Subject: Ready-built FPV quadcopter for our dealers

Hello,

We supply radio-control shops and flying clubs. Our customers want a ready-built 5 inch FPV freestyle quadcopter: a four-rotor craft that the pilot flies by radio through its own camera, for acrobatics and filming. We expect to sell 1,500 a year. It should sit in the middle of the price range.

It must carry the pack that our customers already own: 6 cells, 22.2 V, 1,300 mAh, 200 g, 75 x 38 mm underneath, with an XT60 plug. It must also carry a 120 g action camera. Without those two it should weigh no more than 500 g. With both aboard we want thrust of at least six times the take-off weight and three minutes of hard flying. Ready to fly, antenna included, it must lie within 350 x 320 mm in plan, for our carrying case.

The pilot's camera is the usual 19 mm analogue type. Its tilt must be adjustable from level to 40 degrees up, and its lens must not be the first thing to meet a flat wall. The picture should hold at 500 m in the open.

These craft get crashed. A 150 N upward knock on one motor must not bend anything. A damaged arm must be replaceable with hand tools and without soldering. Landings are on grass, grit and concrete, in dry weather.

Our shops stock spares to common patterns, so please keep to them: propellers for 5 mm shafts, motors on four M3 screws on a 16 mm circle, and boards on a 30.5 mm square of M3 screws.

The builder is a small workshop that makes radio-controlled aircraft and their motors. It has no carbon laminate or titanium alloy, and its printers can't run soft filament.

Regards,
Purchasing

The designer's answer:

**What the brief fixes**

The payload is 320 g. I budget 387 g for the dry craft, but metal arms and steel shafts may bring the first one to about 440 g. I therefore size for 760 g at take-off, or 7.5 N. Six times that is 45 N, or 11.2 N a rotor. The frame's worst case is the 150 N knock, since full thrust is only a tenth of it.

**Design decisions**

1. **A wide X.** The motors stand at x = ±88.5 and y = ±69.5 mm, 225 mm apart on the diagonal. The 129 mm propellers then pass each other front to rear with 10 mm between discs. A square X of the same diagonal puts the motors at 79.6 mm each way, and its discs reach to 15 mm from the centre line. Their tips turn just below the top plate and would strike the tail standoffs, whose outer sides lie 18.5 mm out. The wide X clears these by nearly 7 mm. With the antenna, the craft measures 306 x 281 mm.

2. **Four loose arms.** One plate with all four arms would save the clamp, but it needs a blank over 200 mm long and is scrap after one bent arm. Here the roots butt together between the bottom plate and a clamp plate, with two M3 bolts each. The arm is symmetrical through its thickness, so one shape, turned over, serves all four corners.

3. **Arms of 7075-T6, 5 mm thick and 11 mm wide.** Slots under the motor leads lighten them. The weakest section is in the slot nearest the root, where 6.5 mm of width remains 66 mm from the motor. The knock gives 150 x 66 / 26 mm³ = 380 MPa, and I expect about 410 MPa locally, against a yield of about 500 MPa. A 4 mm arm would reach about 600 MPa and bend, and 6061 would bend even at 5 mm. Full thrust gives 35 MPa.

4. **Laminate where it braces, metal where it is pried.** The bottom, top and camera plates are phenolic laminate. With the standoffs they form a box 29 mm high. It is about half as dense as aluminium and doesn't screen the radios inside. The clamp plate takes the prying of the arms and holds eight press nuts, which need metal to grip, so it is 2 mm of 6061.

5. **Direct drive.** Peak torque is 0.2 N m at 30,000 rpm, or 0.2 x 3,142 = 628 W a rotor. Pushing 14 N through a 129 mm disc costs about 290 W ideally, so 14 N is a fair estimate for a small propeller. A motor of 1,750 rpm/V gives 5.5 mN m an ampere and needs 37 A at that peak. It turns the propeller without gears, so there are none to strip in a crash.

6. **Motors built round a bought stator.** The workshop makes the base, bell cap, flux ring and shaft. Two 684 bearings sit in the base's tube. The 3.99 mm journal slides into them by hand, so no pressing force passes through the balls. A screw and washer below hold the rotor in, with 0.1 mm of end play. The shaft is 42CrMo4. A 150 N sideways blow at mid-hub gives 150 x 10.8 / 6.2 mm³ = 260 MPa at the upper bearing, against about 900 MPa.

7. **Polycarbonate propellers.** They have three blades and a solid hub, clamped between a flanged nut and a serrated seat. A nut torque of 0.5 N m beyond the nylon's drag gives about 500 N, or 7 MPa on the hub. Diagonal rotors turn alike, so each craft takes two of each hand.

8. **Soft parts where it lands and hits.** The arm guards, nose bumper and antenna holder are moulded in TPU. The guards stand 6 mm below the arms, which keeps the lowest screw heads 0.35 mm off flat ground. The outer motor screws clamp on metal bushes through the guard, so the soft floor can't relax their preload.

9. **A sheltered camera.** It pivots between two plates on M2 screws and tilts from 4.5 degrees down to 45 up. The rim of the lens swings at 17.8 mm from the pivot and stays 2 mm behind the line from bumper to top plate.

10. **The pack amidships.** It lies on 3 mm rubber pads, above the screw heads. Its middle is at y = 9 mm, as far aft as the short standoffs let the strap go. With the action camera near the nose, the centre of mass should fall within 4 mm of the motors' centre.

11. **A printed action-camera seat.** Moulding it would need a sliding core for the strap tunnel. It is printed in PETG, which is hard and damps little. That stays open: the footage must be judged before release, and a soft pad added if it shakes. The seat alone can't hold the camera, so a 10 x 280 mm hook-and-loop strap runs through the tunnel and closes on itself over the camera. It fits the 11 mm flat of the tunnel's roof, where double-sided tape keeps it when the camera is off.

**Power, boards and leads**

- The XT60 socket feeds the speed controller through two 12 AWG leads, with a 1,000 µF, 35 V capacitor at the board.
- The flight controller sits 5.2 mm above it on silicone grommets. Both use the 30.5 mm pattern.
- Three 20 AWG leads run to each motor in a braided sleeve tied on the arm.
- The flight controller supplies 5 V to the camera and receiver, and 9 V to the 800 mW video transmitter.
- The antenna leans back 30 degrees, so it stands upright when the craft pitches forward by as much.

**Making, at 1,500 craft a year**

- Plates and arms: drilled and routed from sheet. Inside corners take the cutter's radius; the arms' edges are chamfered 0.5 mm.
- Standoffs, shafts and flux rings: turned from bar or tube.
- Motor bases and bell caps: turned, then milled. Both bearing seats are cut in one chucking, so they share an axis.
- Guards, bumper, holder and propellers: injection moulded, with draft.
- Battery pads: die-cut from self-adhesive sheet.
- Both boards: etched and populated FR4.
- Bought: stators, magnets, bearings, camera, radios, antennas, connectors, straps and fasteners.

**Assembly**

1. Lay the arms on the bottom plate, add the clamp plate with its press nuts, and bolt up from below.
2. Fit the standoffs and the nose bumper.
3. Build the motors and balance their bells. Screw them to the arms with the guards.
4. Fit the capacitor and speed controller and solder the leads, then fit the flight controller, which covers the motors' solder pads.
5. Fit the transmitter, receiver, camera with its plates, and antenna holder.
6. Screw the socket to the top plate and close the box. Add the seat and both straps.
7. Tie down leads and aerials. Test the motors before fitting propellers.

To change an arm, cut its ties, unscrew its motor and take out its two root bolts, holding the lock nut above the boards with a spanner. A front arm also needs the standoff beside it removed. The motor stays on its leads.

**Check against the brief**

- Dry mass 500 g: met by estimate, at 387 g budgeted and about 440 g with metal arms and steel shafts.
- Plan 350 x 320 mm: met, 306 x 281 mm.
- Pack and action camera: met. At 7.5 times its weight the action camera pulls with 0.12 x 9.81 x 7.5 = 9 N. Its strap overlaps itself by 40 x 10 mm, which at 5 N/cm² holds 20 N. The pack pulls with 15 N, and its 25 mm strap overlaps by over 40 mm, which holds 50 N. A hard crash can pull harder and throw the camera off, so a tether must be added.
- Thrust six times weight: to be tested; 4 x 14 / 7.5 gives 7.5, but only for the 3 s until the current limit cuts in. Thrust goes roughly with power to the 2/3, so 60 A of 150 A leaves 0.4^(2/3) = 0.54 of it, or about 4 times the weight. That misses six, which takes 150 x (6/7.5)^1.5 = 107 A. The buyer must be asked whether 3 s is enough; if not, a larger connector is needed, on the customers' packs too.
- Three minutes: to be tested; 1.3 Ah allows an average of 26 A if emptied, or 21 A with the usual fifth left in the pack.
- 19 mm analogue camera: met, between plates 19 mm apart.
- Tilt from level to 40 degrees: met, to 45.
- Lens behind the frame: met, by 2 mm.
- Picture at 500 m: to be tested.
- 150 N knock: to be tested. The arm should stand it, at about 410 of 500 MPa, but the bending of the clamp and bottom plates under the arm's prying isn't worked out. It must be before release, with thicker plates if they would yield.
- Landing on grit and concrete: to be tested. The lowest screw heads clear flat ground by only 0.35 mm, and the motors are open to grit. Coarser grit will strike those heads, so the guards must be made taller.
- Arm change without soldering: met.
- Standard spares: met for 5 mm propeller shafts, four M3 motor screws on 16 mm and both stacked boards on 30.5 mm. The video transmitter's M2 screws on a 20 mm square stay open until the buyer is asked.
- Middle price: not costed; to be priced before release.

**Weak spots**

- Four motors at peak can draw about 150 A through a 60 A connector. The flight controller's current limit therefore cuts the draw back to 60 A after 3 s; long climbs at full throttle will lose thrust. At 150 A the leads' 3.3 mm² of copper warms by about 10 K a second, or 30 K in that time; the motors' thinner leads warm by about 50 K. The connector and boards are untested at it, so before release a heating test with repeated bursts of 150 A must confirm the 3 s or shorten it.
- The battery rail has no main fuse, and the XT60 is the only isolator.
- The receiver's aerials lie against metal arms, so radio range needs a flight test; if it falls short, they must move.
- A sideways blow on a propeller may dent the small bearings.
- All propeller nuts are right-handed. On clockwise rotors only the nylon insert and the clamping keep them from working loose.

design.py (build123d, millimetres) builds the pieces and their assembly, and ends with product, the parts list, where each made piece names the folder of its shop programs. Part 1 of 2:

FILE: design.py
"""5 inch FPV freestyle quadcopter: wide-X plate frame, four 2207.5 outrunners, analogue video.

The nose points to -y, so the craft's left is +x. The origin lies on the floor, under the middle of the four motors.
"""
import math

from build123d import *


# ---------------------------------------------------------------- layout
MOTOR_X, MOTOR_Y = 88.5, 69.5
REACH = math.hypot(MOTOR_X, MOTOR_Y)
SPLAY = math.degrees(math.atan2(MOTOR_Y, MOTOR_X))
# name, side in x, side in y, turning direction seen from above, where a blade stands
CORNERS = [("front left", 1, -1, 1, 92), ("front right", -1, -1, -1, 67), ("rear right", -1, 1, 1, 87), ("rear left", 1, 1, -1, 92)]

CARBON = "phenolic laminate"
ARM_PLATE = "aluminium 7075-T6"
CLAMP_SHEET = "aluminium 6061-T6"
FILAMENT = "PETG"
BOTTOM_T, ARM_T, CLAMP_T, TOP_T = 2.5, 5, 2, 2
BOTTOM_Z = 3.5
ARM_Z = BOTTOM_Z + BOTTOM_T
CLAMP_Z = ARM_Z + ARM_T
DECK_Z = CLAMP_Z + CLAMP_T
BAY_H = 22
TOP_Z = DECK_Z + BAY_H
ROOF_Z = TOP_Z + TOP_T
M2_CLEAR, M25_CLEAR, M3_CLEAR = 2.2, 2.7, 3.2
INSIDE_R = 1.1  # inside corner of the routed plates' tie slots and reliefs

# ---------------------------------------------------------------- frame
NOSE_POST, FRONT_POST, TAIL_POST = (12, -85), (15.5, -31.5), (16, 84)
ROOT_BOLT = (15.5, 24)  # in press nuts; the short standoffs screw on to the ends of the rear pair
STACK_PITCH = 30.5  # standard 30.5 x 30.5 M3 board pattern
POST_D, POST_TAP = 5, 8
POST_FLATS = 5  # the short standoffs are hexagonal, for a spanner
PRESS_NUT_HOLE, PRESS_NUT_H = 4.2, 1.5
CENTRE_HOLE = 12

ARM_W, ARM_MID = 11, -2  # the arm runs beside the line from the centre to the motor
ARM_CHAMFER = 0.5
ARM_SLOTS = [(-68, -50, 4.5), (-47, -30.5, 6), (-28, -9.5, 6.5)]  # from, to, width: under the sleeve, wider as the moment falls
ROOT_WINDOW = [(-105, 3.2, 2), (-99.5, 7.5, 2), (-95, 3, 2), (-95.5, -8.7, 2), (-102, -9.5, 2), (-106, -4.7, 2)]
ROOT_GAP = 0.05  # between each butt face and the centre line
MOTOR_PCD, MOTOR_TURN = 16, 55  # standard 16 x 16 M3 motor foot, turned so that the leads leave along the arm
SHAFT_HOLE = 8
PEG_AT, PEG_D = (13, 1), 3.2
# corners of the motor pad: outward, sideways, radius
PAD = [(-15, ARM_MID - ARM_W / 2, 12), (-9, -10.5, 6), (4.2, -12.2, 1.5), (10.5, -7.4, 8), (17.8, -5, 1.5), (20.5, 1.2, 1.5), (16.8, 7.3, 1.5),
       (7, 9.7, 8), (-0.7, 15.3, 1.5), (-8, 12.5, 4), (-13, 7.5, 8), (-19, ARM_MID + ARM_W / 2, 6)]
GUARD_RIM = [(4.9, -14.4), (11.5, -9.4), (19.3, -6.7), (22.8, 1.2), (18.2, 9.2), (8, 11.7), (-0.3, 17.7), (-7.3, 15.1)]
GUARD_HEEL = (-0.6, 0)  # the guard ends short of the inner motor screws, which clamp on the bare arm
GUARD_FLOOR, GUARD_SOLE, GUARD_DRAIN = 1.5, 0.7, 5
BUSH_D, BUSH_FLANGE_D, BUSH_FLANGE = 4.5, 7, 0.5  # the outer motor screws clamp on metal through the guard's floor, and stop 1.3 under the winding
PLAY, HEAD_ROOM, DRAFT, SOFT_EDGE = 0.2, 7.4, 1.5, 0.6

BOTTOM_HALF = [(0, -83.5, 3), (11.5, -89, 2), (15.8, -86.5, 2), (15.8, -77, 4), (19, -71, 6), (19, -28.3, 1.5), (22.5, -28.3, 2), (28.5, -19, 2), (20, -9, 10),
               (20, 9, 10), (28.5, 19, 2), (22.5, 28.3, 2), (17.5, 28.3, 2), (17.5, 73, 8), (20, 79, 4), (20, 88, 4)]
BOTTOM_VENTS = [(0, -62, 12, 8), (-11.5, -48, 4, 18), (11.5, -48, 4, 18), (0, 65, 11, 18)]  # centre, width, length
CLAMP_HALF = [(8, -20.5, 4), (12, -28.3, 2), (22, -28.3, 2), (28.5, -19, 2), (20, -9, 10), (20, 9, 10), (28.5, 19, 2), (22, 28.3, 2), (12, 28.3, 2), (8, 20.5, 4)]
TOP_END = 90.5
TOP_HALF = [(4, -76, 3), (8.2, -81, 3), (8.2, -89, 3.5), (16, -89, 3.5), (16, -38, 3), (19.2, -34.5, 3), (19.2, -28.5, 3), (16, -25.5, 3), (16, 18, 3), (19.2, 21, 3),
            (19.2, 27, 3), (16, 30, 3), (16, 74, 6), (20, 79.5, 4), (20, 86.5, 4), (14, TOP_END, 4)]
TOP_WINDOW = (0, -54, 14, 24)  # under the seat

BUMPER_HALF = [(0, -86), (11.5, -91.5), (18, -88), (18, -79)]
BUMPER_TOP, BUMPER_FLOOR, BUMPER_BEVEL = 9.5, 1.5, 1.5

WASHER_D, WASHER_H, WASHER_FLOOR, WASHER_CUP = 7.2, 2, 0.8, 5.8
SEAT_W, SEAT_STEP_W, SEAT_EAR_T, SEAT_EAR_R = 28, 31, 1.8, 3.8
SEAT_CUP_D, SEAT_CUP_R, SEAT_CUP_FLOOR = 6, 4, 0.9  # the rear ears sink their screw heads below the battery pads
SEAT_FRONT, SEAT_BACK, SEAT_STEP = -80, -35, (-71.8, 11.6)
SEAT_DECK = [(-66.5, 17.4), (-60, 20), (SEAT_BACK, 17.4)]  # length, height over the top plate
SEAT_TUNNEL = [(-63, 2), (-39, 2), (-39, 8), (-45.5, 14.5), (-56.5, 14.5), (-63, 8)]  # for the action camera's strap

PAD_T, PAD_R, REAR_PAD_Y, FRONT_PAD_Y = 3, 16, 50, -11  # thick enough to keep the battery off the screw heads
PAD_W = 27
PAD_SLOTS = [(0, 1, 19), (-6, 1.5, 11), (6, 1.5, 11)]  # across, along, length
PAD_SLOT_W = 3
FRONT_PAD_HALF = [(0, 12, 2), (6, 8, 2), (14.5, -7, 2), (14.5, -15, 2)]
FRONT_PAD_WINDOW = [(-4, -11.5, 0.6), (4, -11.5, 0.6), (1.5, -3, 0.6), (-1.5, -3, 0.6)]

STRAP_W, STRAP_T, STRAP_Y = 25, 1, -11  # slack; in use it is slid aft, to the middle of the pack
BATTERY_Y = 9  # the middle of a 75 x 38 pack, as far aft as the short standoffs let the strap go
STRAP_RUN = TOP_Z - STRAP_T / 2
BUCKLE_X, BUCKLE_Z, BUCKLE_H, BUCKLE_WIRE = 26, 61.2, 11, 2.2

SEAT_STRAP_W, SEAT_STRAP_LAP, SEAT_STRAP_Y = 10, 40, -51  # under the flat of the tunnel's roof
SEAT_STRAP_HALF = [(15, SEAT_TUNNEL[3][1], 4), (34, 18, 4), (34, 70, 4)]  # its inside, over the top plate: room for an action camera 68 wide and 50 high

# ---------------------------------------------------------------- camera
CAMERA_Y, CAMERA_Z = -70.5, 18.5  # at every tilt the lens stays behind the line from the bumper to the top plate
CAMERA_LEAST, CAMERA_TILT, CAMERA_MOST = -4.5, 30, 45  # degrees of up-tilt: all that the nose leaves free; pilots use 0 to 45
CAMERA_W, CAMERA_BACK, CAMERA_FRONT = 19, 7, 3  # standard 19 mm micro camera with M2 side holes
LENS_D, LENS_END, CAP_D, CAP_FROM, CAP_END = 14, 16.4, 15.4, 11.5, 17.4
CAP_FLUTES, CAP_FLUTE_D, CAP_PANEL_D, CAP_PANEL = 48, 0.5, 13.2, 0.2
CAMERA_SEAM, CAMERA_NOTCH = -1.8, 3  # where the halves of its case meet; the notches for the case's screws
CHEEK_T, CHEEK_FRONT, CHEEK_BACK, TAB_L, TAB_Y, TAB_PLAY = 2, 7.5, 11, 8, CAMERA_Y + 2, 0.2
PIVOT_WASHER = (2.2, 5, 0.3)  # ISO 7089 M2, under each pivot screw, which is slackened to set the tilt and drawn tight again

# ---------------------------------------------------------------- motor, heights from the arm's top
FOOT_H, LOBE_R, FOOT_HUB_D, SHOULDER_D, TUBE_D = 3, 3, 13, 12.4, 11
STATOR_D, STATOR_H, STATOR_Z, TEETH, YOKE_D, TOOTH_W, SHOE_R, SHOE_W = 22, 7.5, 5.7, 12, 13.2, 1.6, 10.1, 4.6
STATOR_TOP = STATOR_Z + STATOR_H
END_TURN = 1.5
AIR_GAP, POLES, MAGNET_ARC, GLUE = 0.25, 14, 21, 0.02
BEARING_BORE, BEARING_D, BEARING_W, INNER_RING_D, STEP_D = 4, 9, 4, 5.6, 8  # seats for two bearings 684
RACE_W, RACE_DEPTH = 1, 0.25  # the groove in which a bearing's balls run
BEARING_Z = (2, STATOR_TOP - BEARING_W)
RING_D, RING_BORE, RING_Z, RING_TOP = 28, 26.2, 5.5, 15.2
RING_PRESS, RING_LEAD = 0.03, 0.1  # the cap's spigot is pressed in over 1.8, up to its shoulder
CAGE_Z, CAGE_D, POCKET_ARC = STATOR_TOP - 1.5, 26.1, MAGNET_ARC + 0.4  # teeth on the spigot space the magnets, whose ends stop between them
CAP_RIM_D, CAP_UNDER, PROP_Z, PROP_SEAT_D, CAP_RECESS_D = 27.2, 15.6, 18.5, 11, 23.6
GRIP_FROM, GRIP_TO, GRIP_DEPTH = 3.4, 7, 0.3  # a vee groove in line with each spoke serrates the propeller's seat
SPOKES, SPOKE_W, WINDOW_IN, WINDOW_OUT, WINDOW_R = 12, 1.1, 6.6, 11.3, 0.8
SHAFT_D, SHAFT_TOP, RELIEF_D, RELIEF_Z, RELIEF_W = 5, 32, 3.9, 22.5, 2  # standard M5 propeller shaft, 13.5 proud
SHAFT_PRESS, BEARING_PRESS, END_PLAY, SHAFT_COLLAR_D, SHAFT_COLLAR_Z = 0.03, 0.01, 0.1, 7, 13.8
JOURNAL_D = BEARING_BORE - 0.01  # a sliding fit: the bell goes into its bearings by hand, and the keeper screw holds it in
SHAFT_FOOT = BEARING_Z[0] - END_PLAY
TIP_BORE, TIP_DEPTH, KEEPER_TAP, KEEPER_DRILL = 2.5, 5, 6, 8
KEEPER_D, KEEPER_T = 5.5, 0.5  # washer under the lower bearing, on a thread-locked screw
LEAD_IN = 0.3

# ---------------------------------------------------------------- propeller, 5.1 x 4.3 inch
BLADES, HUB_D, HUB_H, HUB_BORE, HUB_DRAFT, BORE_DRAFT = 3, 13.4, 7, 5.05, 1.2, 0.6
NUT_FLANGE_D, NUT_FLANGE = 11, 1  # as wide as the seat, on a solid hub
BLADE_NOSE, BLADE_TAIL = 0.2, 0.3  # the parting's land on the round nose; the trailing edge
# radius, leading edge, trailing edge, rise between them, middle height, thickness
BLADE = [(4, 4.3, -4, 4.2, 3.5, 2.6), (11, 4.9, -5.5, 5.1, 3.5, 2.1), (18, 5.7, -6.7, 5.6, 3.5, 1.8), (25, 6.1, -7, 5.7, 3.5, 1.6), (32, 6.2, -6.7, 5.5, 3.6, 1.5),
         (39, 6, -6.1, 5, 3.8, 1.3), (46, 5.6, -5.3, 4.1, 3.9, 1.2), (53, 4.8, -4.4, 3, 4, 1.1), (59, 3.6, -3.7, 2.1, 4.1, 1), (62.5, 2, -3.4, 1.4, 4.1, 1),
         (64.4, -0.3, -3.2, 0.7, 4, 1)]
CAMBER = 0.04
# share of the chord from the trailing edge, share of the thickness: full toward the tail, as the melt fills no wall under 1
AEROFOIL = [(0, 0), (0.04, 0.35), (0.1, 0.62), (0.25, 0.85), (0.45, 0.97), (0.7, 1), (0.85, 0.92), (0.94, 0.7), (0.98, 0.4), (1, 0)]

# ---------------------------------------------------------------- electrics
BOARD_T, BOARD_HOLE = 1.6, 4
GROMMET_D, GROMMET_LONG, GROMMET_SHORT = 6, 2.6, 2  # their long ends meet between the boards
GROMMET_H = GROMMET_LONG + BOARD_T + GROMMET_SHORT
STACK_Z = DECK_Z + PRESS_NUT_H
ESC_Z = STACK_Z + GROMMET_SHORT
FC_Z = STACK_Z + GROMMET_H + GROMMET_LONG
ESC_HALF = [(18.5, -20.5), (21.5, -17.5), (21.5, 17.5), (18.5, 20.5), (11, 20.5, 1), (11, 26, 1)]
FC_SIZE, FC_CORNER = 40, 4
PHASE_X, CHANNEL_Y, PHASE_PITCH, PHASE_HOLE = 19.7, 6.1, 4, 1.5  # a motor's three solder pads
BATTERY_PAD, BATTERY_HOLE = (7.2, 22.4), 3
HARNESS_X, CAMERA_PLUG_X, RECEIVER_PLUG_Y = -4.5, 6.2, -5  # JST SH sockets on the boards' edges
CAPACITOR_D, CAPACITOR_L, CAPACITOR_Y, CAPACITOR_PITCH, CAPACITOR_LEG_Y, CAPACITOR_HOLE = 12.5, 20, 29.5, 5, 23.8, 1
VTX_Y, VTX_SIZE, VTX_PITCH, VTX_FEET = 65, 28, 20, 3  # standard 20 x 20 M2 pattern
RECEIVER_Y, RECEIVER = -47, (13, 18, 4)
XT60_Y, XT60_L, XT60_W, XT60_PITCH, XT60_SCREWS = 84, 15.8, 8.1, 7.2, 20.5  # standard XT60E1-M panel socket: plus at the square end (-x), minus at the chamfered end (+x)
XT60_PROUD, XT60_BELOW, XT60_FLANGE, XT60_FLANGE_L, XT60_CUP = 4.5, 12, 4, 26.7, 4.5
SMA_Y, SMA_Z, SMA_LEAN, SMA_HOLE, SMA_SHELF = 98, 22, 30, 6.5, 2  # standard SMA bulkhead, 1/4-36
SMA_THREAD, SMA_PROUD, SMA_HEX, SMA_HEX_H, SMA_NUT_H = 6.35, 7.1, 8, 3, 1.6
SMA_POCKET, SMA_WASHER = 8.1, (6.4, 11, 0.6)  # the jack's hexagon is keyed under the shelf, and a wide washer lies under its nut
SMA_PLUG_Z = SMA_WASHER[2] + SMA_NUT_H + 0.6
ANTENNA_L, ANTENNA_HEAD_D, ANTENNA_HEAD_H, ANTENNA_GOLD = 81, 20.5, 14, 16.7
HOLDER_R, HOLDER_BORE, HOLDER_DRAFT, COLLAR_H = 4.1, 4.8, 1, TOP_Z - ARM_Z  # its collars are a push fit on the tail standoffs, from plate to plate
HOLDER_NOTCH, NOTCH_Z = 5.2, COLLAR_H - XT60_FLANGE - PLAY  # round the ends of the socket's flange
HOLDER_HALF = [(11.2, 90.4), (14.6, 87.2), (15, 85.5), (18.4, 85.5), (17.6, 88.7), (8.4, 97), (8.2, 101.2), (4.6, 104.8)]
HOLDER_INSIDE = [(10.2, 88.5), (10.2, 92.1), (6.1, 95.8), (6, 100.3), (3.7, 102.6)]
WINDOW_LEAN = 4  # the sides of the window under the shelf, where the mould's halves shut on each other
HOLDER_WELL = [(6.2, 92.9), (6.2, 96.3), (14, 96.3), (14, 107)]  # room for an 8 mm socket spanner

SLEEVE_W, SLEEVE_H, SLEEVE_WALL = 8.4, 4, 0.5
# along the arm from the motor, and the middle's height over the arm
SLEEVE_ROOT, SLEEVE_BRAID, SLEEVE_RISE, SLEEVE_SHRINK, SLEEVE_END = (-83, 8.3), (-77.5, 5), -72.5, -26, -12
TIE_W, TIE_T, TIES_AT, AERIAL_TIE_AT = 2.5, 1, (-71, -23), -48
AERIAL_AT, AERIAL_L, AERIAL_D = -44.5, 53, 3.5
PHASE_WIRE, BATTERY_WIRE, SIGNAL_WIRE, COAX = 1.8, 4.4, 0.8, 1.1  # 20, 12 and 30 AWG silicone wire

UP = (Align.CENTER, Align.CENTER, Align.MIN)
DOWN = (Align.CENTER, Align.CENTER, Align.MAX)


# ================================================================ helpers
def outline(corners, plane=Plane.XY):
    """A face from corners (x, y) or (x, y, radius)."""
    area = sum(a[0] * b[1] - b[0] * a[1] for a, b in zip(corners, corners[1:] + corners[:1]))
    with BuildSketch() as sketch:
        Polygon(*[c[:2] for c in corners[::1 if area > 0 else -1]], align=None)
        for x, y, radius in (c for c in corners if len(c) > 2):
            fillet(sketch.vertices().sort_by_distance((x, y, 0))[0], radius)
    return plane * sketch.sketch


def both_sides(half):
    return half + [(-c[0], *c[1:]) for c in half[::-1] if c[0]]


def pair(x, y):
    return [(x, y), (-x, y)]


def four(x, y):
    return pair(x, -y) + pair(x, y)


def section(points):
    """The half section (radius, height) of a round piece."""
    return outline(points, Plane.XZ)


def on_arm(x, y, *radius):
    """A place beside the centre of the craft, in the arm's own coordinates."""
    p = Vector(x, -y).rotate(Axis.Z, SPLAY)
    return (p.X - REACH, p.Y, *radius)


def arm_place(sx, sy, z):
    """At a motor, with x pointing outward along its arm."""
    return Location((sx * MOTOR_X, sy * MOTOR_Y, z), math.degrees(math.atan2(sy * MOTOR_Y, sx * MOTOR_X)))


def hand(sx, sy):
    """1 where the arm lies as it is cut, -1 where it is turned over."""
    return -sx * sy


def ring_of(count, radius, start=0):
    return [(radius * math.cos(a := math.radians(start + k * 360 / count)), radius * math.sin(a)) for k in range(count)]


STACK_BOLTS = four(STACK_PITCH / 2, STACK_PITCH / 2)
ROOT_BOLTS = four(*ROOT_BOLT)
LONG_POSTS = pair(*NOSE_POST) + pair(*FRONT_POST) + pair(*TAIL_POST)
MOTOR_SCREWS = ring_of(4, MOTOR_PCD / 2, MOTOR_TURN - 90)
GUARD_SCREWS, BARE_SCREWS = MOTOR_SCREWS[:2], MOTOR_SCREWS[2:]
VTX_SCREWS = [(x, VTX_Y + y) for x, y in four(VTX_PITCH / 2, VTX_PITCH / 2)]
CHEEK_SLOTS = pair((CAMERA_W + CHEEK_T) / 2, TAB_Y)
TAB_SLOT = TAB_L + TAB_PLAY - math.sqrt((CHEEK_T + TAB_PLAY) ** 2 - CHEEK_T ** 2)  # the tab's corners stop in the round ends
CAPACITOR_TIE_Y = CAPACITOR_Y + CAPACITOR_L / 2
SMA_PLACE = Location((0, SMA_Y, SMA_Z), (-SMA_LEAN, 0, 0))
SHELF = Plane(Pos(0, 0, -ARM_Z) * SMA_PLACE)


# ================================================================ arms and plates
def make_arm():
    edge = ARM_MID - ARM_W / 2, ARM_MID + ARM_W / 2
    root = [(-88, edge[1], 10), on_arm(17.5, 6, 6), on_arm(17, ROOT_GAP, 1), on_arm(7, ROOT_GAP, 1), on_arm(ROOT_GAP, 7, 1), on_arm(ROOT_GAP, 15, 1),
            on_arm(8, 20, 6), on_arm(12, 28.3, 2), (-76.3, edge[0], 4)]  # butted root
    with BuildPart() as arm:
        extrude(outline(PAD + root), ARM_T / 2, both=True)
        chamfer(arm.edges().filter_by(Plane.XY), ARM_CHAMFER)
        with BuildSketch():
            add(outline(ROOT_WINDOW))
            for start, end, width in ARM_SLOTS:
                with Locations(((start + end) / 2, ARM_MID)):
                    SlotOverall(end - start, width)
        extrude(amount=ARM_T, both=True, mode=Mode.SUBTRACT)
        with Locations(*MOTOR_SCREWS, on_arm(*ROOT_BOLT), on_arm(STACK_PITCH / 2, STACK_PITCH / 2)):
            Hole(M3_CLEAR / 2)
        with Locations(PEG_AT):
            Hole((PEG_D + 2 * PLAY) / 2)
        Hole(SHAFT_HOLE / 2)
    return arm.part


def make_bottom_plate():
    with BuildPart() as plate:
        extrude(outline(both_sides(BOTTOM_HALF)), BOTTOM_T)
        with BuildSketch():
            Circle(CENTRE_HOLE / 2)
            for x, y, width, length in BOTTOM_VENTS:
                with Locations((x, y)):
                    RectangleRounded(width, length, 1.8)
            with Locations(*CHEEK_SLOTS):
                SlotCenterToCenter(TAB_SLOT, CHEEK_T + TAB_PLAY, rotation=90)
            with Locations(*pair((CAPACITOR_D + TIE_T) / 2, CAPACITOR_TIE_Y)):
                SlotCenterToCenter(TIE_W, 2 * INSIDE_R, rotation=90)
        extrude(amount=BOTTOM_T, mode=Mode.SUBTRACT)
        with Locations(*LONG_POSTS, *STACK_BOLTS, *ROOT_BOLTS):
            Hole(M3_CLEAR / 2)
        with Locations(*VTX_SCREWS):
            Hole(M2_CLEAR / 2)
    return plate.part


def make_clamp_plate():
    with BuildPart() as plate:
        extrude(outline(both_sides(CLAMP_HALF)), CLAMP_T)
        Hole(CENTRE_HOLE / 2)
        with Locations(*STACK_BOLTS, *ROOT_BOLTS):
            Hole(PRESS_NUT_HOLE / 2)
    return plate.part


def xt60_outline(grow=0.0):
    x, y = XT60_L / 2 + grow, XT60_W / 2 + grow
    return outline([(-x, -y, 0.9), (x - 2.6, -y, 0.9), (x, -1.5, 0.9), (x, 1.5, 0.9), (x - 2.6, y, 0.9), (-x, y, 0.9)])


def make_top_plate():
    with BuildPart() as plate:
        extrude(outline(both_sides(TOP_HALF)), TOP_T)
        with BuildSketch():
            with Locations(TOP_WINDOW[:2]):
                RectangleRounded(*TOP_WINDOW[2:], 3)
            with Locations(*CHEEK_SLOTS):
                SlotCenterToCenter(TAB_SLOT, CHEEK_T + TAB_PLAY, rotation=90)
            for x, y, length in PAD_SLOTS:
                with Locations((x, REAR_PAD_Y + y)):
                    SlotOverall(length, PAD_SLOT_W, rotation=90)
            with Locations((0, XT60_Y)):
                SlotCenterToCenter(XT60_SCREWS, M25_CLEAR)  # the screws' holes open into the socket's window, under their heads
        extrude(amount=TOP_T, mode=Mode.SUBTRACT)
        extrude(Pos(0, XT60_Y) * xt60_outline(0.15), TOP_T, mode=Mode.SUBTRACT)
        with Locations(*LONG_POSTS, *ROOT_BOLTS[2:]):
            Hole(M3_CLEAR / 2)
    return plate.part


def make_camera_plate():
    """Lies flat about the camera's pivot: x runs aft, y up."""
    low, high = ARM_Z - CAMERA_Z, TOP_Z - CAMERA_Z
    a, b = TAB_Y - CAMERA_Y - TAB_L / 2, TAB_Y - CAMERA_Y + TAB_L / 2
    with BuildPart() as plate:
        extrude(outline([(-CHEEK_FRONT, low, 1), (a, low), (a, low - BOTTOM_T + 0.2, 0.5), (b, low - BOTTOM_T + 0.2, 0.5), (b, low), (CHEEK_BACK, low, 1), (CHEEK_BACK, low + 4, 2),
                         (6, 0, 8), (CHEEK_BACK, high - 4, 2), (CHEEK_BACK, high, 1), (b, high), (b, high + TOP_T - 0.2, 0.5), (a, high + TOP_T - 0.2, 0.5), (a, high),
                         (-CHEEK_FRONT, high, 1)]), CHEEK_T)
        with Locations(*[(x, y) for x in (a - INSIDE_R, b + INSIDE_R) for y in (low, high)]):
            Hole(INSIDE_R)  # reliefs, so that the shoulders seat
        Hole(M2_CLEAR / 2)
    return plate.part


# ================================================================ turned frame pieces
def standoff(length, flats=None):
    """Of round bar, or of hexagon bar so wide across its flats."""
    r = flats / math.sqrt(3) + 0.1 if flats else POST_D / 2
    edge = r - POST_D / 2 + LEAD_IN
    with BuildPart() as post:
        with BuildSketch():
            RegularPolygon(flats / 2, 6, major_radius=False) if flats else Circle(r)
        extrude(amount=length)
        revolve(section([(0, 0), (r - edge, 0), (r, edge), (r, length - edge), (r - edge, length), (0, length)]), mode=Mode.INTERSECT)
        Hole(2.5 / 2)
        with Locations((0, 0, 0), (0, 0, length - POST_TAP)):
            Cylinder(3 / 2, POST_TAP, align=UP, mode=Mode.SUBTRACT)  # M3
    return post.part


def make_long_standoff():
    return standoff(TOP_Z - ARM_Z)


def make_short_standoff():
    return standoff(TOP_Z - STACK_Z, POST_FLATS)


def make_nose_washer():
    with BuildPart() as washer:
        revolve(section([(M3_CLEAR / 2, 0), (WASHER_D / 2, 0), (WASHER_D / 2, WASHER_H - LEAD_IN), (WASHER_D / 2 - LEAD_IN, WASHER_H), (WASHER_CUP / 2, WASHER_H),
                         (WASHER_CUP / 2, WASHER_FLOOR), (M3_CLEAR / 2, WASHER_FLOOR)]))
    return washer.part


# ================================================================ moulded guards and antenna holder
def drafted_room(corners, plane, height):
    """The room for a plate's end, widening upward."""
    with BuildPart() as room:
        loft([offset(outline(corners, plane.offset(z)), PLAY / 2 + z * math.tan(math.radians(DRAFT)), mode=Mode.PRIVATE) for z in (0, height)], ruled=True)
    return room.part


def make_arm_guard_a():
    """For the front left and rear right arm."""
    rim, seat = GUARD_RIM + [GUARD_HEEL], Plane.XY.offset(ARM_Z)
    with BuildPart() as guard:
        loft([outline([(x * GUARD_SOLE, y * GUARD_SOLE) for x, y in rim]), outline(rim, seat)], ruled=True)
        extrude(outline(rim, seat), ARM_T, taper=DRAFT)
        chamfer(guard.edges().group_by(Axis.Z)[-1], SOFT_EDGE)
        add(drafted_room(PAD, seat, ARM_T), mode=Mode.SUBTRACT)
        with Locations((*PEG_AT, ARM_Z)):
            Cone(PEG_D / 2, PEG_D / 2 - 0.1, ARM_T - 0.6, align=UP)
        with BuildSketch(Plane.XY.offset(ARM_Z - GUARD_FLOOR)):
            with PolarLocations(MOTOR_PCD / 2 + 7, 2, MOTOR_TURN - 90, 180):
                SlotCenterToCenter(14, HEAD_ROOM)
        extrude(amount=GUARD_FLOOR - ARM_Z, taper=-2 * DRAFT, mode=Mode.SUBTRACT)
        with Locations(*GUARD_SCREWS):
            Hole((BUSH_D + PLAY / 2) / 2)
        Cone(GUARD_DRAIN / 2 + 0.2, GUARD_DRAIN / 2, ARM_Z, align=UP, mode=Mode.SUBTRACT)
    return guard.part


def make_arm_guard_b():
    """For the front right and rear left arm."""
    with BuildPart() as guard:
        add(mirror(make_arm_guard_a(), Plane.XZ, mode=Mode.PRIVATE))
    return guard.part


def make_nose_bumper():
    """About the middle between the nose standoffs."""
    half = [(x, y - NOSE_POST[1]) for x, y in BUMPER_HALF]
    sole = [(min(x, half[-1][0] - BUMPER_BEVEL), min(y + BUMPER_BEVEL, half[-1][1] - 0.2)) for x, y in half]
    with BuildPart() as bumper:
        loft([outline(both_sides(sole), Plane.XY.offset(BOTTOM_Z - BUMPER_FLOOR)), outline(both_sides(half), Plane.XY.offset(BOTTOM_Z))], ruled=True)
        extrude(outline(both_sides(half), Plane.XY.offset(BOTTOM_Z)), BUMPER_TOP - BOTTOM_Z, taper=DRAFT)
        chamfer(bumper.edges().group_by(Axis.Z)[-1], SOFT_EDGE)
        add(drafted_room(both_sides(BOTTOM_HALF[:4]), Plane((0, -NOSE_POST[1], BOTTOM_Z)), BUMPER_TOP), mode=Mode.SUBTRACT)
        with Locations(*pair(NOSE_POST[0], 0)):
            Hole((M3_CLEAR + PLAY) / 2)
    return bumper.part


def holder_hollow():
    """The room under the antenna holder's shelf, open to the front."""
    (side, front), back = HOLDER_INSIDE[0], HOLDER_HALF[-1][1]
    with BuildPart() as hollow:
        extrude(outline(both_sides(HOLDER_INSIDE)), COLLAR_H, taper=HOLDER_DRAFT)
        extrude(outline(both_sides([(side, front), (side, back)])), COLLAR_H, taper=WINDOW_LEAN, mode=Mode.INTERSECT)
        split(bisect_by=SHELF.offset(-SMA_SHELF - SMA_HEX_H), keep=Keep.BOTTOM)
    return hollow.part


def jack_hole():
    """Square through the shelf."""
    with BuildPart() as hole:
        with BuildSketch(SHELF):
            Circle(SMA_HOLE / 2)
        extrude(amount=-SMA_SHELF)
    return hole.part


def jack_pocket():
    """Keys the jack's hexagon by its two side and two front flats; the rear two run straight down, the way the core draws."""
    with BuildPart() as pocket:
        with BuildSketch(SHELF.offset(-SMA_SHELF)) as hexagon:
            RegularPolygon(SMA_POCKET / 2, 6, major_radius=False, rotation=90)
        extrude(amount=-SMA_HEX_H - 0.5)
        extrude(hexagon.sketch, SMA_HEX_H + 1, dir=(0, 0, -1))
    return pocket.part


def collar_bores():
    with BuildPart() as bores:
        with Locations(*pair(*TAIL_POST)):
            Cylinder(HOLDER_BORE / 2, COLLAR_H, align=UP)
            Cone(POST_D / 2 + LEAD_IN, HOLDER_BORE / 2, 1, align=UP)
    return bores.part


def make_antenna_holder():
    """Stands on the bottom plate, about the craft's centre."""
    height, lean = ROOF_Z - ARM_Z, math.tan(math.radians(HOLDER_DRAFT))
    front = HOLDER_HALF[0][1]
    with BuildPart() as well:
        extrude(outline(both_sides(HOLDER_WELL), Plane.XY.offset(height)), -height, taper=HOLDER_DRAFT)
        split(bisect_by=SHELF)
    with BuildPart() as holder:
        extrude(outline(both_sides(HOLDER_HALF)), height, taper=HOLDER_DRAFT)
        step = [(TAIL_POST[1], COLLAR_H), (front + lean * COLLAR_H, COLLAR_H), (front + lean * height, height), (TAIL_POST[1], height)]
        extrude(outline(step, Plane.YZ), 2 * TAIL_POST[0], both=True, mode=Mode.SUBTRACT)
        with Locations(*pair(*TAIL_POST)):
            Cone(HOLDER_R + lean * COLLAR_H, HOLDER_R, COLLAR_H, align=UP)
        with Locations(*[(x, y, COLLAR_H) for x, y in pair((XT60_FLANGE_L - XT60_W) / 2, XT60_Y)]):
            Cone(HOLDER_NOTCH, HOLDER_NOTCH + 0.1, COLLAR_H - NOTCH_Z, align=DOWN, mode=Mode.SUBTRACT)
        for room in (well.part, holder_hollow(), jack_hole(), jack_pocket(), collar_bores()):
            add(room, mode=Mode.SUBTRACT)
    return holder.part


# ================================================================ printed mount
def make_camera_seat():
    """Stands on the top plate, about the craft's centre."""
    step_y, step_h = SEAT_STEP
    with BuildPart() as seat:
        deck = [(step_y, 0), (step_y, SEAT_DECK[0][1], 0.6), *SEAT_DECK[:2], (*SEAT_DECK[2], 0.8), (SEAT_BACK, 0)]
        extrude(outline(deck, Plane.YZ), SEAT_W / 2, both=True)
        extrude(outline([(SEAT_FRONT, 0), (SEAT_FRONT, step_h, 1), (SEAT_DECK[0][0], step_h), (SEAT_TUNNEL[0][0] - 1, 0)], Plane.YZ), SEAT_STEP_W / 2, both=True)
        with BuildSketch():
            for x, y in pair(*NOSE_POST):
                with Locations((x, y + 3)):
                    SlotCenterToCenter(6, 2 * SEAT_EAR_R, rotation=90)
            for x, y in pair(*FRONT_POST):
                with Locations((x - math.copysign(2, x), y - 3)):
                    SlotCenterToCenter(math.hypot(4, 6), 2 * SEAT_CUP_R, rotation=math.degrees(math.atan2(6, math.copysign(4, x))))
        extrude(amount=SEAT_EAR_T)
        extrude(outline(SEAT_TUNNEL, Plane.YZ), SEAT_W, both=True, mode=Mode.SUBTRACT)
        with Locations(Location((0, CAMERA_Y, CAMERA_Z - ROOF_Z), (90 - CAMERA_MOST, 0, 0))):
            Cylinder(CAP_D / 2 + 1.5, 2 * CAP_END, align=UP, mode=Mode.SUBTRACT)  # arch over the lens
        with Locations(*pair(*NOSE_POST), *pair(*FRONT_POST)):
            Hole((M3_CLEAR + PLAY) / 2)
        with Locations(*[(x, y, SEAT_CUP_FLOOR) for x, y in pair(*FRONT_POST)]):
            Cylinder(SEAT_CUP_D / 2, SEAT_EAR_T, align=UP, mode=Mode.SUBTRACT)
    return seat.part


# ================================================================ rubber pads
def make_rear_pad():
    with BuildPart() as pad:
        extrude(outline(both_sides([(0, -PAD_R, 1), (PAD_W / 2, -PAD_R / 2, 1), (PAD_W / 2, PAD_R / 2, 1), (0, PAD_R, 1)])), PAD_T)
        with BuildSketch():
            for x, y, length in PAD_SLOTS:
                with Locations((x, y)):
                    SlotOverall(length, PAD_SLOT_W, rotation=90)
        extrude(amount=PAD_T, mode=Mode.SUBTRACT)
    return pad.part


def make_front_pad():
    with BuildPart() as pad:
        extrude(outline(both_sides(FRONT_PAD_HALF)), PAD_T)
        extrude(outline(FRONT_PAD_WINDOW), PAD_T, mode=Mode.SUBTRACT)
    return pad.part


# ================================================================ motor, each piece about the motor's foot
def make_motor_base():
    tube, seat, c = (TUBE_D - 2 * GLUE) / 2, (BEARING_D - BEARING_PRESS) / 2, LEAD_IN
    with BuildPart() as base:
        with BuildSketch() as foot:
            Circle(FOOT_HUB_D / 2)
            with PolarLocations(MOTOR_PCD / 4, 4):
                SlotCenterToCenter(MOTOR_PCD / 2, 2 * LOBE_R)
            fillet([v for v in foot.vertices() if Vector(v).length < MOTOR_PCD / 2], 2)
        extrude(amount=FOOT_H)
        revolve(section([(0, FOOT_H), (SHOULDER_D / 2, FOOT_H), (SHOULDER_D / 2, STATOR_Z), (tube, STATOR_Z), (tube, STATOR_TOP - c), (tube - c, STATOR_TOP), (0, STATOR_TOP)]))
        revolve(section([(0, 0), (seat + c, 0), (seat, c), (seat, BEARING_Z[0] + BEARING_W), (STEP_D / 2, BEARING_Z[0] + BEARING_W), (STEP_D / 2, BEARING_Z[1]),
                         (seat, BEARING_Z[1]), (seat, STATOR_TOP - c), (seat + c, STATOR_TOP), (0, STATOR_TOP)]), mode=Mode.SUBTRACT)
        with PolarLocations(MOTOR_PCD / 2, 4):
            Cylinder(3 / 2, FOOT_H, align=UP, mode=Mode.SUBTRACT)  # M3
    return base.part


def make_flux_ring():
    a, b, c = RING_BORE / 2, RING_D / 2, LEAD_IN
    with BuildPart() as ring:
        revolve(section([(a, RING_Z), (b - c, RING_Z), (b, RING_Z + c), (b, RING_TOP - c), (b - c, RING_TOP), (a + RING_LEAD, RING_TOP), (a, RING_TOP - 2 * RING_LEAD)]))
    return ring.part


CAP_DOME = [(PROP_SEAT_D / 2, PROP_Z), (11.4, 16.8), (12.8, 16.3), (CAP_RIM_D / 2, 15.7)]
CAP_SPIGOT = [(CAGE_D / 2 - RING_LEAD, CAGE_Z), (CAGE_D / 2, CAGE_Z + LEAD_IN), (CAGE_D / 2, STATOR_TOP - 2 * LEAD_IN), ((RING_BORE + RING_PRESS) / 2, STATOR_TOP - LEAD_IN),
              ((RING_BORE + RING_PRESS) / 2, RING_TOP), (CAP_RIM_D / 2, RING_TOP)]
CAP_RECESS = [(CAP_RECESS_D / 2, CAGE_Z), (CAP_RECESS_D / 2, 14.4), (10.8, 15.2), (7, CAP_UNDER)]


def bell_window():
    half = math.radians(180 / SPOKES)
    side = lambda r: r * math.tan(half) - SPOKE_W / 2 / math.cos(half)
    return outline([(WINDOW_IN, -side(WINDOW_IN), WINDOW_R), (WINDOW_OUT, -side(WINDOW_OUT), WINDOW_R), (WINDOW_OUT, side(WINDOW_OUT), WINDOW_R), (WINDOW_IN, side(WINDOW_IN), WINDOW_R)])


def magnet_flank(side):
    """One flank of a magnet's pocket, from inside the spigot to outside it."""
    return [ring_of(1, radius, side * POCKET_ARC / 2)[0] for radius in (CAP_RECESS_D / 2 - 2, CAGE_D / 2 + 2)]


def make_bell_cap():
    bore, vee = SHAFT_D / 2, 2 * GRIP_DEPTH
    with BuildPart() as groove:
        extrude(outline([(0, -GRIP_DEPTH), (vee, GRIP_DEPTH), (-vee, GRIP_DEPTH)], Plane.YZ.offset(GRIP_FROM)), GRIP_TO - GRIP_FROM)
        with Locations((GRIP_FROM, 0)):
            Cone(0, vee, vee)
    with BuildPart() as cap:
        revolve(section([(bore, PROP_Z), *CAP_DOME, *CAP_SPIGOT[::-1], *CAP_RECESS, (bore + 0.1, CAP_UNDER), (bore, CAP_UNDER + 0.1)]))
        with BuildSketch(Plane.XY.offset(CAGE_Z)):
            with PolarLocations(0, POLES):
                add(outline([(5, 0), *magnet_flank(-1), *magnet_flank(1)[::-1]]))
        extrude(amount=STATOR_TOP - CAGE_Z, mode=Mode.SUBTRACT)
        with Locations((0, 0, PROP_Z)), PolarLocations(0, SPOKES, 180 / SPOKES):
            add(groove.part, mode=Mode.SUBTRACT)
        with BuildSketch():
            with PolarLocations(0, SPOKES):
                add(bell_window())
        extrude(amount=PROP_Z, mode=Mode.SUBTRACT)
    return cap.part


def make_motor_shaft():
    journal, nose, collar, press, top, c = JOURNAL_D / 2, INNER_RING_D / 2, SHAFT_COLLAR_D / 2, (SHAFT_D + SHAFT_PRESS) / 2, SHAFT_D / 2, LEAD_IN
    low, point = SHAFT_FOOT, math.tan(math.radians(20))
    with BuildPart() as shaft:
        revolve(section([(2.5 / 2, low), (journal - 0.2, low), (journal, low + 0.2), (journal, STATOR_TOP), (nose, STATOR_TOP), (nose, SHAFT_COLLAR_Z), (collar, SHAFT_COLLAR_Z),
                         (collar, CAP_UNDER), (press, CAP_UNDER), (press, PROP_Z - c), (top, PROP_Z), (top, RELIEF_Z), (RELIEF_D / 2, RELIEF_Z), (RELIEF_D / 2, RELIEF_Z + RELIEF_W),
                         (top, RELIEF_Z + RELIEF_W), (top, SHAFT_TOP - 0.55), (top - 0.55, SHAFT_TOP),  # M5
                         (TIP_BORE / 2, SHAFT_TOP), (TIP_BORE / 2, SHAFT_TOP - TIP_DEPTH), (0, SHAFT_TOP - TIP_DEPTH - point * TIP_BORE / 2),
                         (0, low + KEEPER_DRILL + point * 2.05 / 2), (2.05 / 2, low + KEEPER_DRILL), (2.05 / 2, low + KEEPER_TAP), (2.5 / 2, low + KEEPER_TAP)]))  # M2.5
    return shaft.part


def make_shaft_washer():
    with BuildPart() as washer:
        Cylinder(KEEPER_D / 2, KEEPER_T, align=UP)
        Hole(2.6 / 2)
    return washer.part


def make_guard_bush():
    """z = 0 is the arm's underside."""
    bore, neck, rim, low = M3_CLEAR / 2, BUSH_D / 2, BUSH_FLANGE_D / 2, -GUARD_FLOOR - BUSH_FLANGE
    with BuildPart() as bush:
        revolve(section([(bore, 0), (neck, 0), (neck, -GUARD_FLOOR), (rim, -GUARD_FLOOR), (rim, low), (bore, low)]))
    return bush.part


def make_stator():
    with BuildPart() as stator:
        with BuildSketch(Plane.XY.offset(STATOR_Z)):
            Circle(YOKE_D / 2)
            with PolarLocations(SHOE_R, TEETH):
                Rectangle(SHOE_R - TUBE_D / 2, TOOTH_W, align=(Align.MAX, Align.CENTER))
                Rectangle(2, SHOE_W, align=(Align.MIN, Align.CENTER))
            Circle(STATOR_D / 2, mode=Mode.INTERSECT)
            Circle(TUBE_D / 2, mode=Mode.SUBTRACT)
        extrude(amount=STATOR_H)
    return stator.part


def make_winding():
    """Twelve coils, AabBCcaABbcC, and the links between them."""
    middle = STATOR_Z + STATOR_H / 2
    with BuildPart() as coil:
        for radius, width, turn in ((YOKE_D / 2 + 0.2, 3.4, END_TURN - 0.4), (SHOE_R - 0.1, 5, END_TURN)):
            with BuildSketch(Plane.YZ.offset(radius)):
                with Locations((0, middle)):
                    RectangleRounded(width, STATOR_H + 2 * turn, width / 2 - 0.4)
        loft(ruled=True)
        with Locations((SHOE_R, 0, middle)):
            Box(STATOR_D, TOOTH_W, STATOR_H, mode=Mode.SUBTRACT)
    with BuildPart() as winding:
        with PolarLocations(0, TEETH):
            add(coil.part)
        revolve(section([(7, STATOR_Z - 1.4), (7.8, STATOR_Z - 1.4), (7.8, STATOR_Z - 0.6), (7, STATOR_Z - 0.6)]))
    return winding.part


def make_magnet():
    inner, outer = STATOR_D / 2 + AIR_GAP, RING_BORE / 2 - GLUE
    with BuildPart() as magnet:
        revolve(section([(inner, STATOR_Z), (outer, STATOR_Z), (outer, STATOR_TOP), (inner, STATOR_TOP)]), revolution_arc=MAGNET_ARC)
    return magnet.part


def tube(bore, outside, height):
    with BuildPart() as ring:
        Cylinder(outside / 2, height, align=UP)
        Hole(bore / 2)
    return ring.part


def race(radius):
    """The section of the balls' track, from below to above."""
    middle = BEARING_W / 2
    return [(radius, middle - RACE_W / 2), (radius - RACE_DEPTH, middle - RACE_W / 4), (radius - RACE_DEPTH, middle + RACE_W / 4), (radius, middle + RACE_W / 2)]


def make_bearing_inner():
    bore, rim = BEARING_BORE / 2, INNER_RING_D / 2
    with BuildPart() as ring:
        revolve(section([(bore, 0), (rim, 0), *race(rim), (rim, BEARING_W), (bore, BEARING_W)]))
    return ring.part


def make_bearing_outer():
    """With its shields and balls."""
    bore, shield, rim = INNER_RING_D / 2 + 0.05, BEARING_D / 2 - 0.7, BEARING_D / 2
    with BuildPart() as ring:
        revolve(section([(bore, 0.3), (shield, 0.3), (shield, 0), (rim, 0), (rim, BEARING_W), (shield, BEARING_W), (shield, BEARING_W - 0.3), (bore, BEARING_W - 0.3),
                         *race(bore)[::-1]]))
    return ring.part


# ================================================================ propellers
def blade_line(station, side):
    """Points from the trailing to the leading edge: the blade's back (1), its middle (0) or its face (-1)."""
    radius, lead, trail, rise, height, thick = station
    points = []
    for s, swell in AEROFOIL:
        edge = BLADE_TAIL + (BLADE_NOSE - BLADE_TAIL) * s
        middle = height + rise * (s - 0.5) + 4 * CAMBER * (lead - trail) * s * (1 - s)
        points.append(Vector(radius, trail + (lead - trail) * s, middle + side * (edge + (thick - edge) * swell) / 2))
    return points


def blade_section(station):
    back, face = blade_line(station, 1), blade_line(station, -1)
    return Face(Wire([Edge.make_spline(back), Edge.make_line(back[-1], face[-1]), Edge.make_spline(face[::-1]), Edge.make_line(face[0], back[0])]))


def make_propeller_ccw():
    with BuildPart() as blade:
        loft([blade_section(station) for station in BLADE])
    with BuildPart() as propeller:
        Cone(HUB_D / 2, HUB_D / 2 - HUB_H * math.tan(math.radians(HUB_DRAFT)), HUB_H, align=UP)
        with PolarLocations(0, BLADES):
            add(blade.part)
        Cone(HUB_BORE / 2 + HUB_H * math.tan(math.radians(BORE_DRAFT)), HUB_BORE / 2, HUB_H, align=UP, mode=Mode.SUBTRACT)
    return propeller.part


def make_propeller_cw():
    with BuildPart() as propeller:
        add(mirror(make_propeller_ccw(), Plane.XZ, mode=Mode.PRIVATE))
    return propeller.part


# ================================================================ boards
def make_speed_controller():
    with BuildPart() as board:
        extrude(outline(both_sides(ESC_HALF)), BOARD_T)
        with Locations(*STACK_BOLTS):
            Hole(BOARD_HOLE / 2)
        with Locations(*pair(CAPACITOR_PITCH / 2, CAPACITOR_LEG_Y)):
            Hole(CAPACITOR_HOLE / 2)
        with Locations(*pair(*BATTERY_PAD)):
            Hole(BATTERY_HOLE / 2)
        with Locations(*[place for k in (-1, 0, 1) for place in four(PHASE_X, CHANNEL_Y + k * PHASE_PITCH)]):
            Hole(PHASE_HOLE / 2)
    return board.part


def make_flight_controller():
    with BuildPart() as board:
        with BuildSketch():
            RectangleRounded(FC_SIZE, FC_SIZE, FC_CORNER)
        extrude(amount=BOARD_T)
        with Locations(*STACK_BOLTS):
            Hole(BOARD_HOLE / 2)
    return board.part


# ================================================================ bought units
def make_grommet():
    r, neck = GROMMET_D / 2, BOARD_HOLE / 2
    with BuildPart() as grommet:
        revolve(section([(1.55, 0), (r, 0, 0.5), (r, GROMMET_LONG), (neck, GROMMET_LONG), (neck, GROMMET_LONG + BOARD_T), (r, GROMMET_LONG + BOARD_T), (r, GROMMET_H, 0.5), (1.55, GROMMET_H)]))
    return grommet.part


def make_capacitor():
    """Lies along y on z = 0, with its legs bent up into the speed controller."""
    middle, reach, tip = CAPACITOR_D / 2, CAPACITOR_LEG_Y - CAPACITOR_Y, ESC_Z + BOARD_T + 0.6 - ARM_Z
    with BuildPart() as capacitor:
        with Locations(Location((0, 0, middle), (-90, 0, 0))):
            Cylinder(CAPACITOR_D / 2, CAPACITOR_L, align=UP)
        fillet(capacitor.edges().filter_by(GeomType.CIRCLE), 0.8)
        for x in (-CAPACITOR_PITCH / 2, CAPACITOR_PITCH / 2):
            with BuildLine() as leg:
                FilletPolyline((x, 1, middle), (x, reach, middle), (x, reach, tip), radius=1.5)
            with BuildSketch(Plane((x, 1, middle), z_dir=(0, -1, 0))):
                Circle(0.6 / 2)
            sweep(path=leg.line)
    return capacitor.part

def make_video_transmitter():
    with BuildPart() as unit:
        with Locations(*four(VTX_PITCH / 2, VTX_PITCH / 2)):
            Cylinder(2, VTX_FEET, align=UP)
        with BuildSketch(Plane.XY.offset(VTX_FEET)):
            RectangleRounded(VTX_SIZE, VTX_SIZE, 3)
        extrude(amount=1.2)
        with Locations((0, 0, VTX_FEET + 1.2)):
            Box(22, 15, 2.6, align=UP)  # screening can
        with Locations((0, VTX_SIZE / 2 - 3.5, VTX_FEET + 1.2)):
            Box(3.6, 4, 3.6, align=UP)  # MMCX socket
        with Locations((0, -11, VTX_FEET + 1.2)):
            Box(7, 3, 4.2, align=UP)  # JST SH socket, 5 ways
        with Locations(*four(VTX_PITCH / 2, VTX_PITCH / 2)):
            Hole(2 / 2)  # M2
    return unit.part


def make_receiver():
    with BuildPart() as unit:
        Box(*RECEIVER, align=UP)
        fillet(unit.edges().group_by(Axis.Z)[-1], 1)
    return unit.part


def make_camera():
    """About its pivot, looking along +z; x is the pivot's axis."""
    with BuildPart() as camera:
        with BuildSketch(Plane.XY.offset(-CAMERA_BACK)):
            RectangleRounded(CAMERA_W, CAMERA_W, 2.5)
        extrude(amount=CAMERA_BACK + CAMERA_FRONT)
        chamfer(camera.edges().group_by(Axis.Z)[-1], 0.8)
        with BuildSketch(Plane.XY.offset(CAMERA_SEAM)):
            Rectangle(CAMERA_W, CAMERA_W)
            RectangleRounded(CAMERA_W - 0.6, CAMERA_W - 0.6, 2.2, mode=Mode.SUBTRACT)
        extrude(amount=-0.4, mode=Mode.SUBTRACT)
        with Locations(*[(x, y, CAMERA_FRONT) for x, y in four(CAMERA_W / 2, CAMERA_W / 2)]):
            Cylinder(CAMERA_NOTCH + 1, CAMERA_NOTCH, align=DOWN, mode=Mode.SUBTRACT)
        revolve(section([(0, 0), (LENS_D / 2, 0), (LENS_D / 2, 6.5), (6, 6.5), (6, 7.5), (LENS_D / 2 + 0.5, 7.5), (LENS_D / 2 + 0.5, 9.7), (LENS_D / 2, 10.2), (LENS_D / 2, LENS_END), (0, LENS_END)]))
        with Locations(*[Location((s * CAMERA_W / 2, 0, 0), (0, s * 90, 0)) for s in (1, -1)]):
            Cylinder(2 / 2, 4, align=DOWN, mode=Mode.SUBTRACT)  # M2
    return camera.part


def make_lens_cap():
    with BuildPart() as cap:
        revolve(section([(0, LENS_END), (LENS_D / 2, LENS_END), (LENS_D / 2, CAP_FROM), (CAP_D / 2, CAP_FROM), (CAP_D / 2, CAP_END, 0.6), (CAP_PANEL_D / 2, CAP_END),
                         (CAP_PANEL_D / 2, CAP_END - CAP_PANEL), (0, CAP_END - CAP_PANEL)]))
        with Locations((0, 0, CAP_FROM)), PolarLocations(CAP_D / 2, CAP_FLUTES, 180 / CAP_FLUTES):
            Cylinder(CAP_FLUTE_D / 2, LENS_END - CAP_FROM - 1, align=UP, mode=Mode.SUBTRACT)
    return cap.part


def make_power_socket():
    """z = 0 is the flange's face, under the top plate."""
    with BuildPart() as socket:
        extrude(Pos(0, 0, -XT60_BELOW) * xt60_outline(), XT60_BELOW + XT60_PROUD)
        with BuildSketch():
            SlotOverall(XT60_FLANGE_L, XT60_W)
        extrude(amount=-XT60_FLANGE)
        extrude(Pos(0, 0, XT60_PROUD - 7.5) * xt60_outline(-0.7), 7.5, mode=Mode.SUBTRACT)
        with Locations(*pair(XT60_SCREWS / 2, 0)):
            Hole(2.5 / 2)
        with Locations(*pair(XT60_PITCH / 2, 0)):
            Hole(3.5 / 2)
    return socket.part


def make_power_contact():
    low = -XT60_BELOW - XT60_CUP
    with BuildPart() as contact:
        revolve(section([(0, -XT60_BELOW - 1), (1.7, -XT60_BELOW - 1), (1.7, low), (2.2, low), (2.2, -XT60_BELOW), (1.75, -XT60_BELOW), (1.75, XT60_PROUD - 1, 1), (0, XT60_PROUD - 1)]))
    return contact.part


def make_sma_bulkhead():
    """This and the next three: z = 0 is the top of the holder's shelf."""
    with BuildPart() as bulkhead:
        with BuildSketch(Plane.XY.offset(-SMA_SHELF)):
            RegularPolygon(SMA_HEX / 2, 6, major_radius=False, rotation=90)
        extrude(amount=-SMA_HEX_H)
        revolve(section([(0, -9), (1.6, -9), (1.6, -SMA_SHELF), (SMA_THREAD / 2, -SMA_SHELF), (SMA_THREAD / 2, SMA_PROUD), (0, SMA_PROUD)]))
    return bulkhead.part


def make_sma_nut():
    with BuildPart() as nut:
        with BuildSketch(Plane.XY.offset(SMA_WASHER[2])):
            RegularPolygon(SMA_HEX / 2, 6, major_radius=False)
            Circle(SMA_THREAD / 2, mode=Mode.SUBTRACT)
        extrude(amount=SMA_NUT_H)
    return nut.part


def make_antenna_plug():
    with BuildPart() as plug:
        with BuildSketch(Plane.XY.offset(SMA_PLUG_Z)):
            RegularPolygon(SMA_HEX / 2, 6, major_radius=False)
        extrude(amount=5.3)
        Cylinder(2.5, ANTENNA_GOLD, align=UP)
        Cylinder(SMA_THREAD / 2, SMA_PROUD, align=UP, mode=Mode.SUBTRACT)
    return plug.part


def make_video_antenna():
    r, neck = ANTENNA_HEAD_D / 2, ANTENNA_L - ANTENNA_HEAD_H
    with BuildPart() as antenna:
        revolve(section([(0, ANTENNA_GOLD), (2.7, ANTENNA_GOLD), (2.7, 33), (2.1, 34), (2.1, neck - 4), (2.5, neck - 3), (2.5, neck), (r, neck, 2), (r, ANTENNA_L, 1.5), (0, ANTENNA_L)]))
    return antenna.part


def make_t_antenna():
    """The dipole lies along y, its stem along -x."""
    r, end = AERIAL_D / 2, AERIAL_L / 2
    with BuildPart() as antenna:
        revolve(outline([(0, -end), (r, -end, 1.2), (r, -end + 8), (1, -end + 12), (1, end - 12), (r, end - 8), (r, end, 1.2), (0, end)]), Axis.Y)
        with Locations((-4, 0, 0)):
            Box(12, AERIAL_D + 1, AERIAL_D)
    return antenna.part


def make_battery_strap():
    """About the middle of its width. From the sewn eye it runs under the top plate, over the top, through the buckle and back on itself."""
    eye, fold = BUCKLE_Z - BUCKLE_H / 2, BUCKLE_Z + BUCKLE_H / 2
    turn = (BUCKLE_WIRE + STRAP_T) / 2 + 0.05
    run = [(22.3, 40), (25, 46), (BUCKLE_X + 2.4, eye - 3), (BUCKLE_X + 2.2, eye + 0.2), (BUCKLE_X, eye + turn), (BUCKLE_X - 2.2, eye + 0.2), (23, 49), (20.8, 40.5), (18.8, 35.6), (16, STRAP_RUN - 0.1),
           (12, STRAP_RUN), (4, STRAP_RUN), (-4, STRAP_RUN), (-12, STRAP_RUN), (-17, STRAP_RUN), (-22, 34.9), (-27.6, 38.9), (-29.3, 45), (-26.4, 51.8), (-20.5, 58.3), (-10, 62.8), (0, 63.7), (10, 63.4),
           (22, 62), (29.5, 61.6), (32, 64.5), (30.3, 67.6), (BUCKLE_X, fold + turn), (19, 67), (8, 64.8), (0, 64.8), (-8, 64.4), (-18.5, 61.5), (-25.8, 56), (-32, 48.7)]
    middle = Edge.make_spline([Vector(x, 0, z) for x, z in run])
    spots = [k / 200 for k in range(201)]
    sides = [[middle.position_at(s) + middle.tangent_at(s).cross(Vector(0, way * STRAP_T / 2, 0)) for s in spots] for way in (1, -1)]
    with BuildPart() as strap:
        band = Face(Wire([Edge.make_spline(sides[0]), Edge.make_line(sides[0][-1], sides[1][-1]), Edge.make_spline(sides[1][::-1]), Edge.make_line(sides[1][0], sides[0][0])]))
        extrude(band, STRAP_W / 2, both=True)
    return strap.part


def make_buckle():
    with BuildPart() as buckle:
        with BuildSketch(Plane.YZ, mode=Mode.PRIVATE) as loop:
            RectangleRounded(STRAP_W + 2 * BUCKLE_WIRE + 1, BUCKLE_H, 2.2)
        with BuildSketch(Plane.XZ):
            with Locations((0, BUCKLE_H / 2)):
                Circle(BUCKLE_WIRE / 2)
        sweep(path=loop.sketch.face().outer_wire())
    return buckle.part


def make_seat_strap():
    """Holds the action camera. It lies under the tunnel's roof, and its ends overlap at the top."""
    with BuildPart() as strap:
        loop = outline(both_sides(SEAT_STRAP_HALF), Plane.YZ)
        extrude(offset(loop, STRAP_T, mode=Mode.PRIVATE), SEAT_STRAP_W / 2, both=True)
        with Locations((0, 0, SEAT_STRAP_HALF[-1][1])):
            Box(SEAT_STRAP_W, SEAT_STRAP_LAP, 2 * STRAP_T, align=UP)
        extrude(loop, SEAT_STRAP_W, both=True, mode=Mode.SUBTRACT)
    return strap.part


def sleeving(stations):
    """An oval hose through stations (along the arm, height of its middle)."""
    def oval(x, z, wall):
        with BuildSketch(Plane.YZ.offset(x)) as sketch:
            with Locations((0, z)):
                SlotOverall(SLEEVE_W - 2 * wall, SLEEVE_H - 2 * wall)
        return sketch.sketch
    with BuildPart() as hose:
        loft([oval(x, z, 0) for x, z in stations], ruled=True)
        loft([oval(x, z, SLEEVE_WALL) for x, z in stations], ruled=True, mode=Mode.SUBTRACT)
    return hose.part


SLEEVE_BEND = [SLEEVE_BRAID, (SLEEVE_RISE - 2, SLEEVE_H / 2 + 0.9), (SLEEVE_RISE, SLEEVE_H / 2)]


def make_braid():
    return sleeving(SLEEVE_BEND + [(SLEEVE_SHRINK, SLEEVE_H / 2)])


def make_root_shrink():
    return sleeving([SLEEVE_ROOT, SLEEVE_BRAID])


def make_motor_shrink():
    return sleeving([(SLEEVE_SHRINK, SLEEVE_H / 2), (SLEEVE_END, SLEEVE_H / 2)])


def cable_tie(inside, head):
    """A band round the outline inside (y, z), with its head at (y, z)."""
    with BuildPart() as tie:
        loop = outline(inside, Plane.YZ)
        extrude(offset(loop, TIE_T, mode=Mode.PRIVATE), TIE_W / 2, both=True)
        with Locations((0, *head)):
            Box(4.6, 3.8, 4.2)
        fillet(tie.edges().filter_by(Axis.Y).filter_by(lambda e: abs(e.center().X) > 2), 0.7)
        extrude(loop, TIE_W, both=True, mode=Mode.SUBTRACT)
    return tie.part


TIE_OVER = [(ARM_W / 2, -ARM_T), (ARM_W / 2, 0), (SLEEVE_W / 2 - 0.2, SLEEVE_H, 2), (0.2 - SLEEVE_W / 2, SLEEVE_H, 2), (-ARM_W / 2, 0), (-ARM_W / 2, -ARM_T)]


def make_arm_tie():
    return cable_tie(TIE_OVER, (ARM_W / 2 + 2.2, 0.5))


def make_antenna_tie():
    under = -ARM_T - AERIAL_D
    return cable_tie(TIE_OVER + [(-(AERIAL_D + 1) / 2, under), ((AERIAL_D + 1) / 2, under)], (ARM_W / 2 + 2.2, -2))


def make_capacitor_tie():
    r = CAPACITOR_D / 2
    return cable_tie([(r, -BOTTOM_T), (r, 2 * r, r - 0.1), (-r, 2 * r, r - 0.1), (-r, -BOTTOM_T)], (r + 2.2, 5))
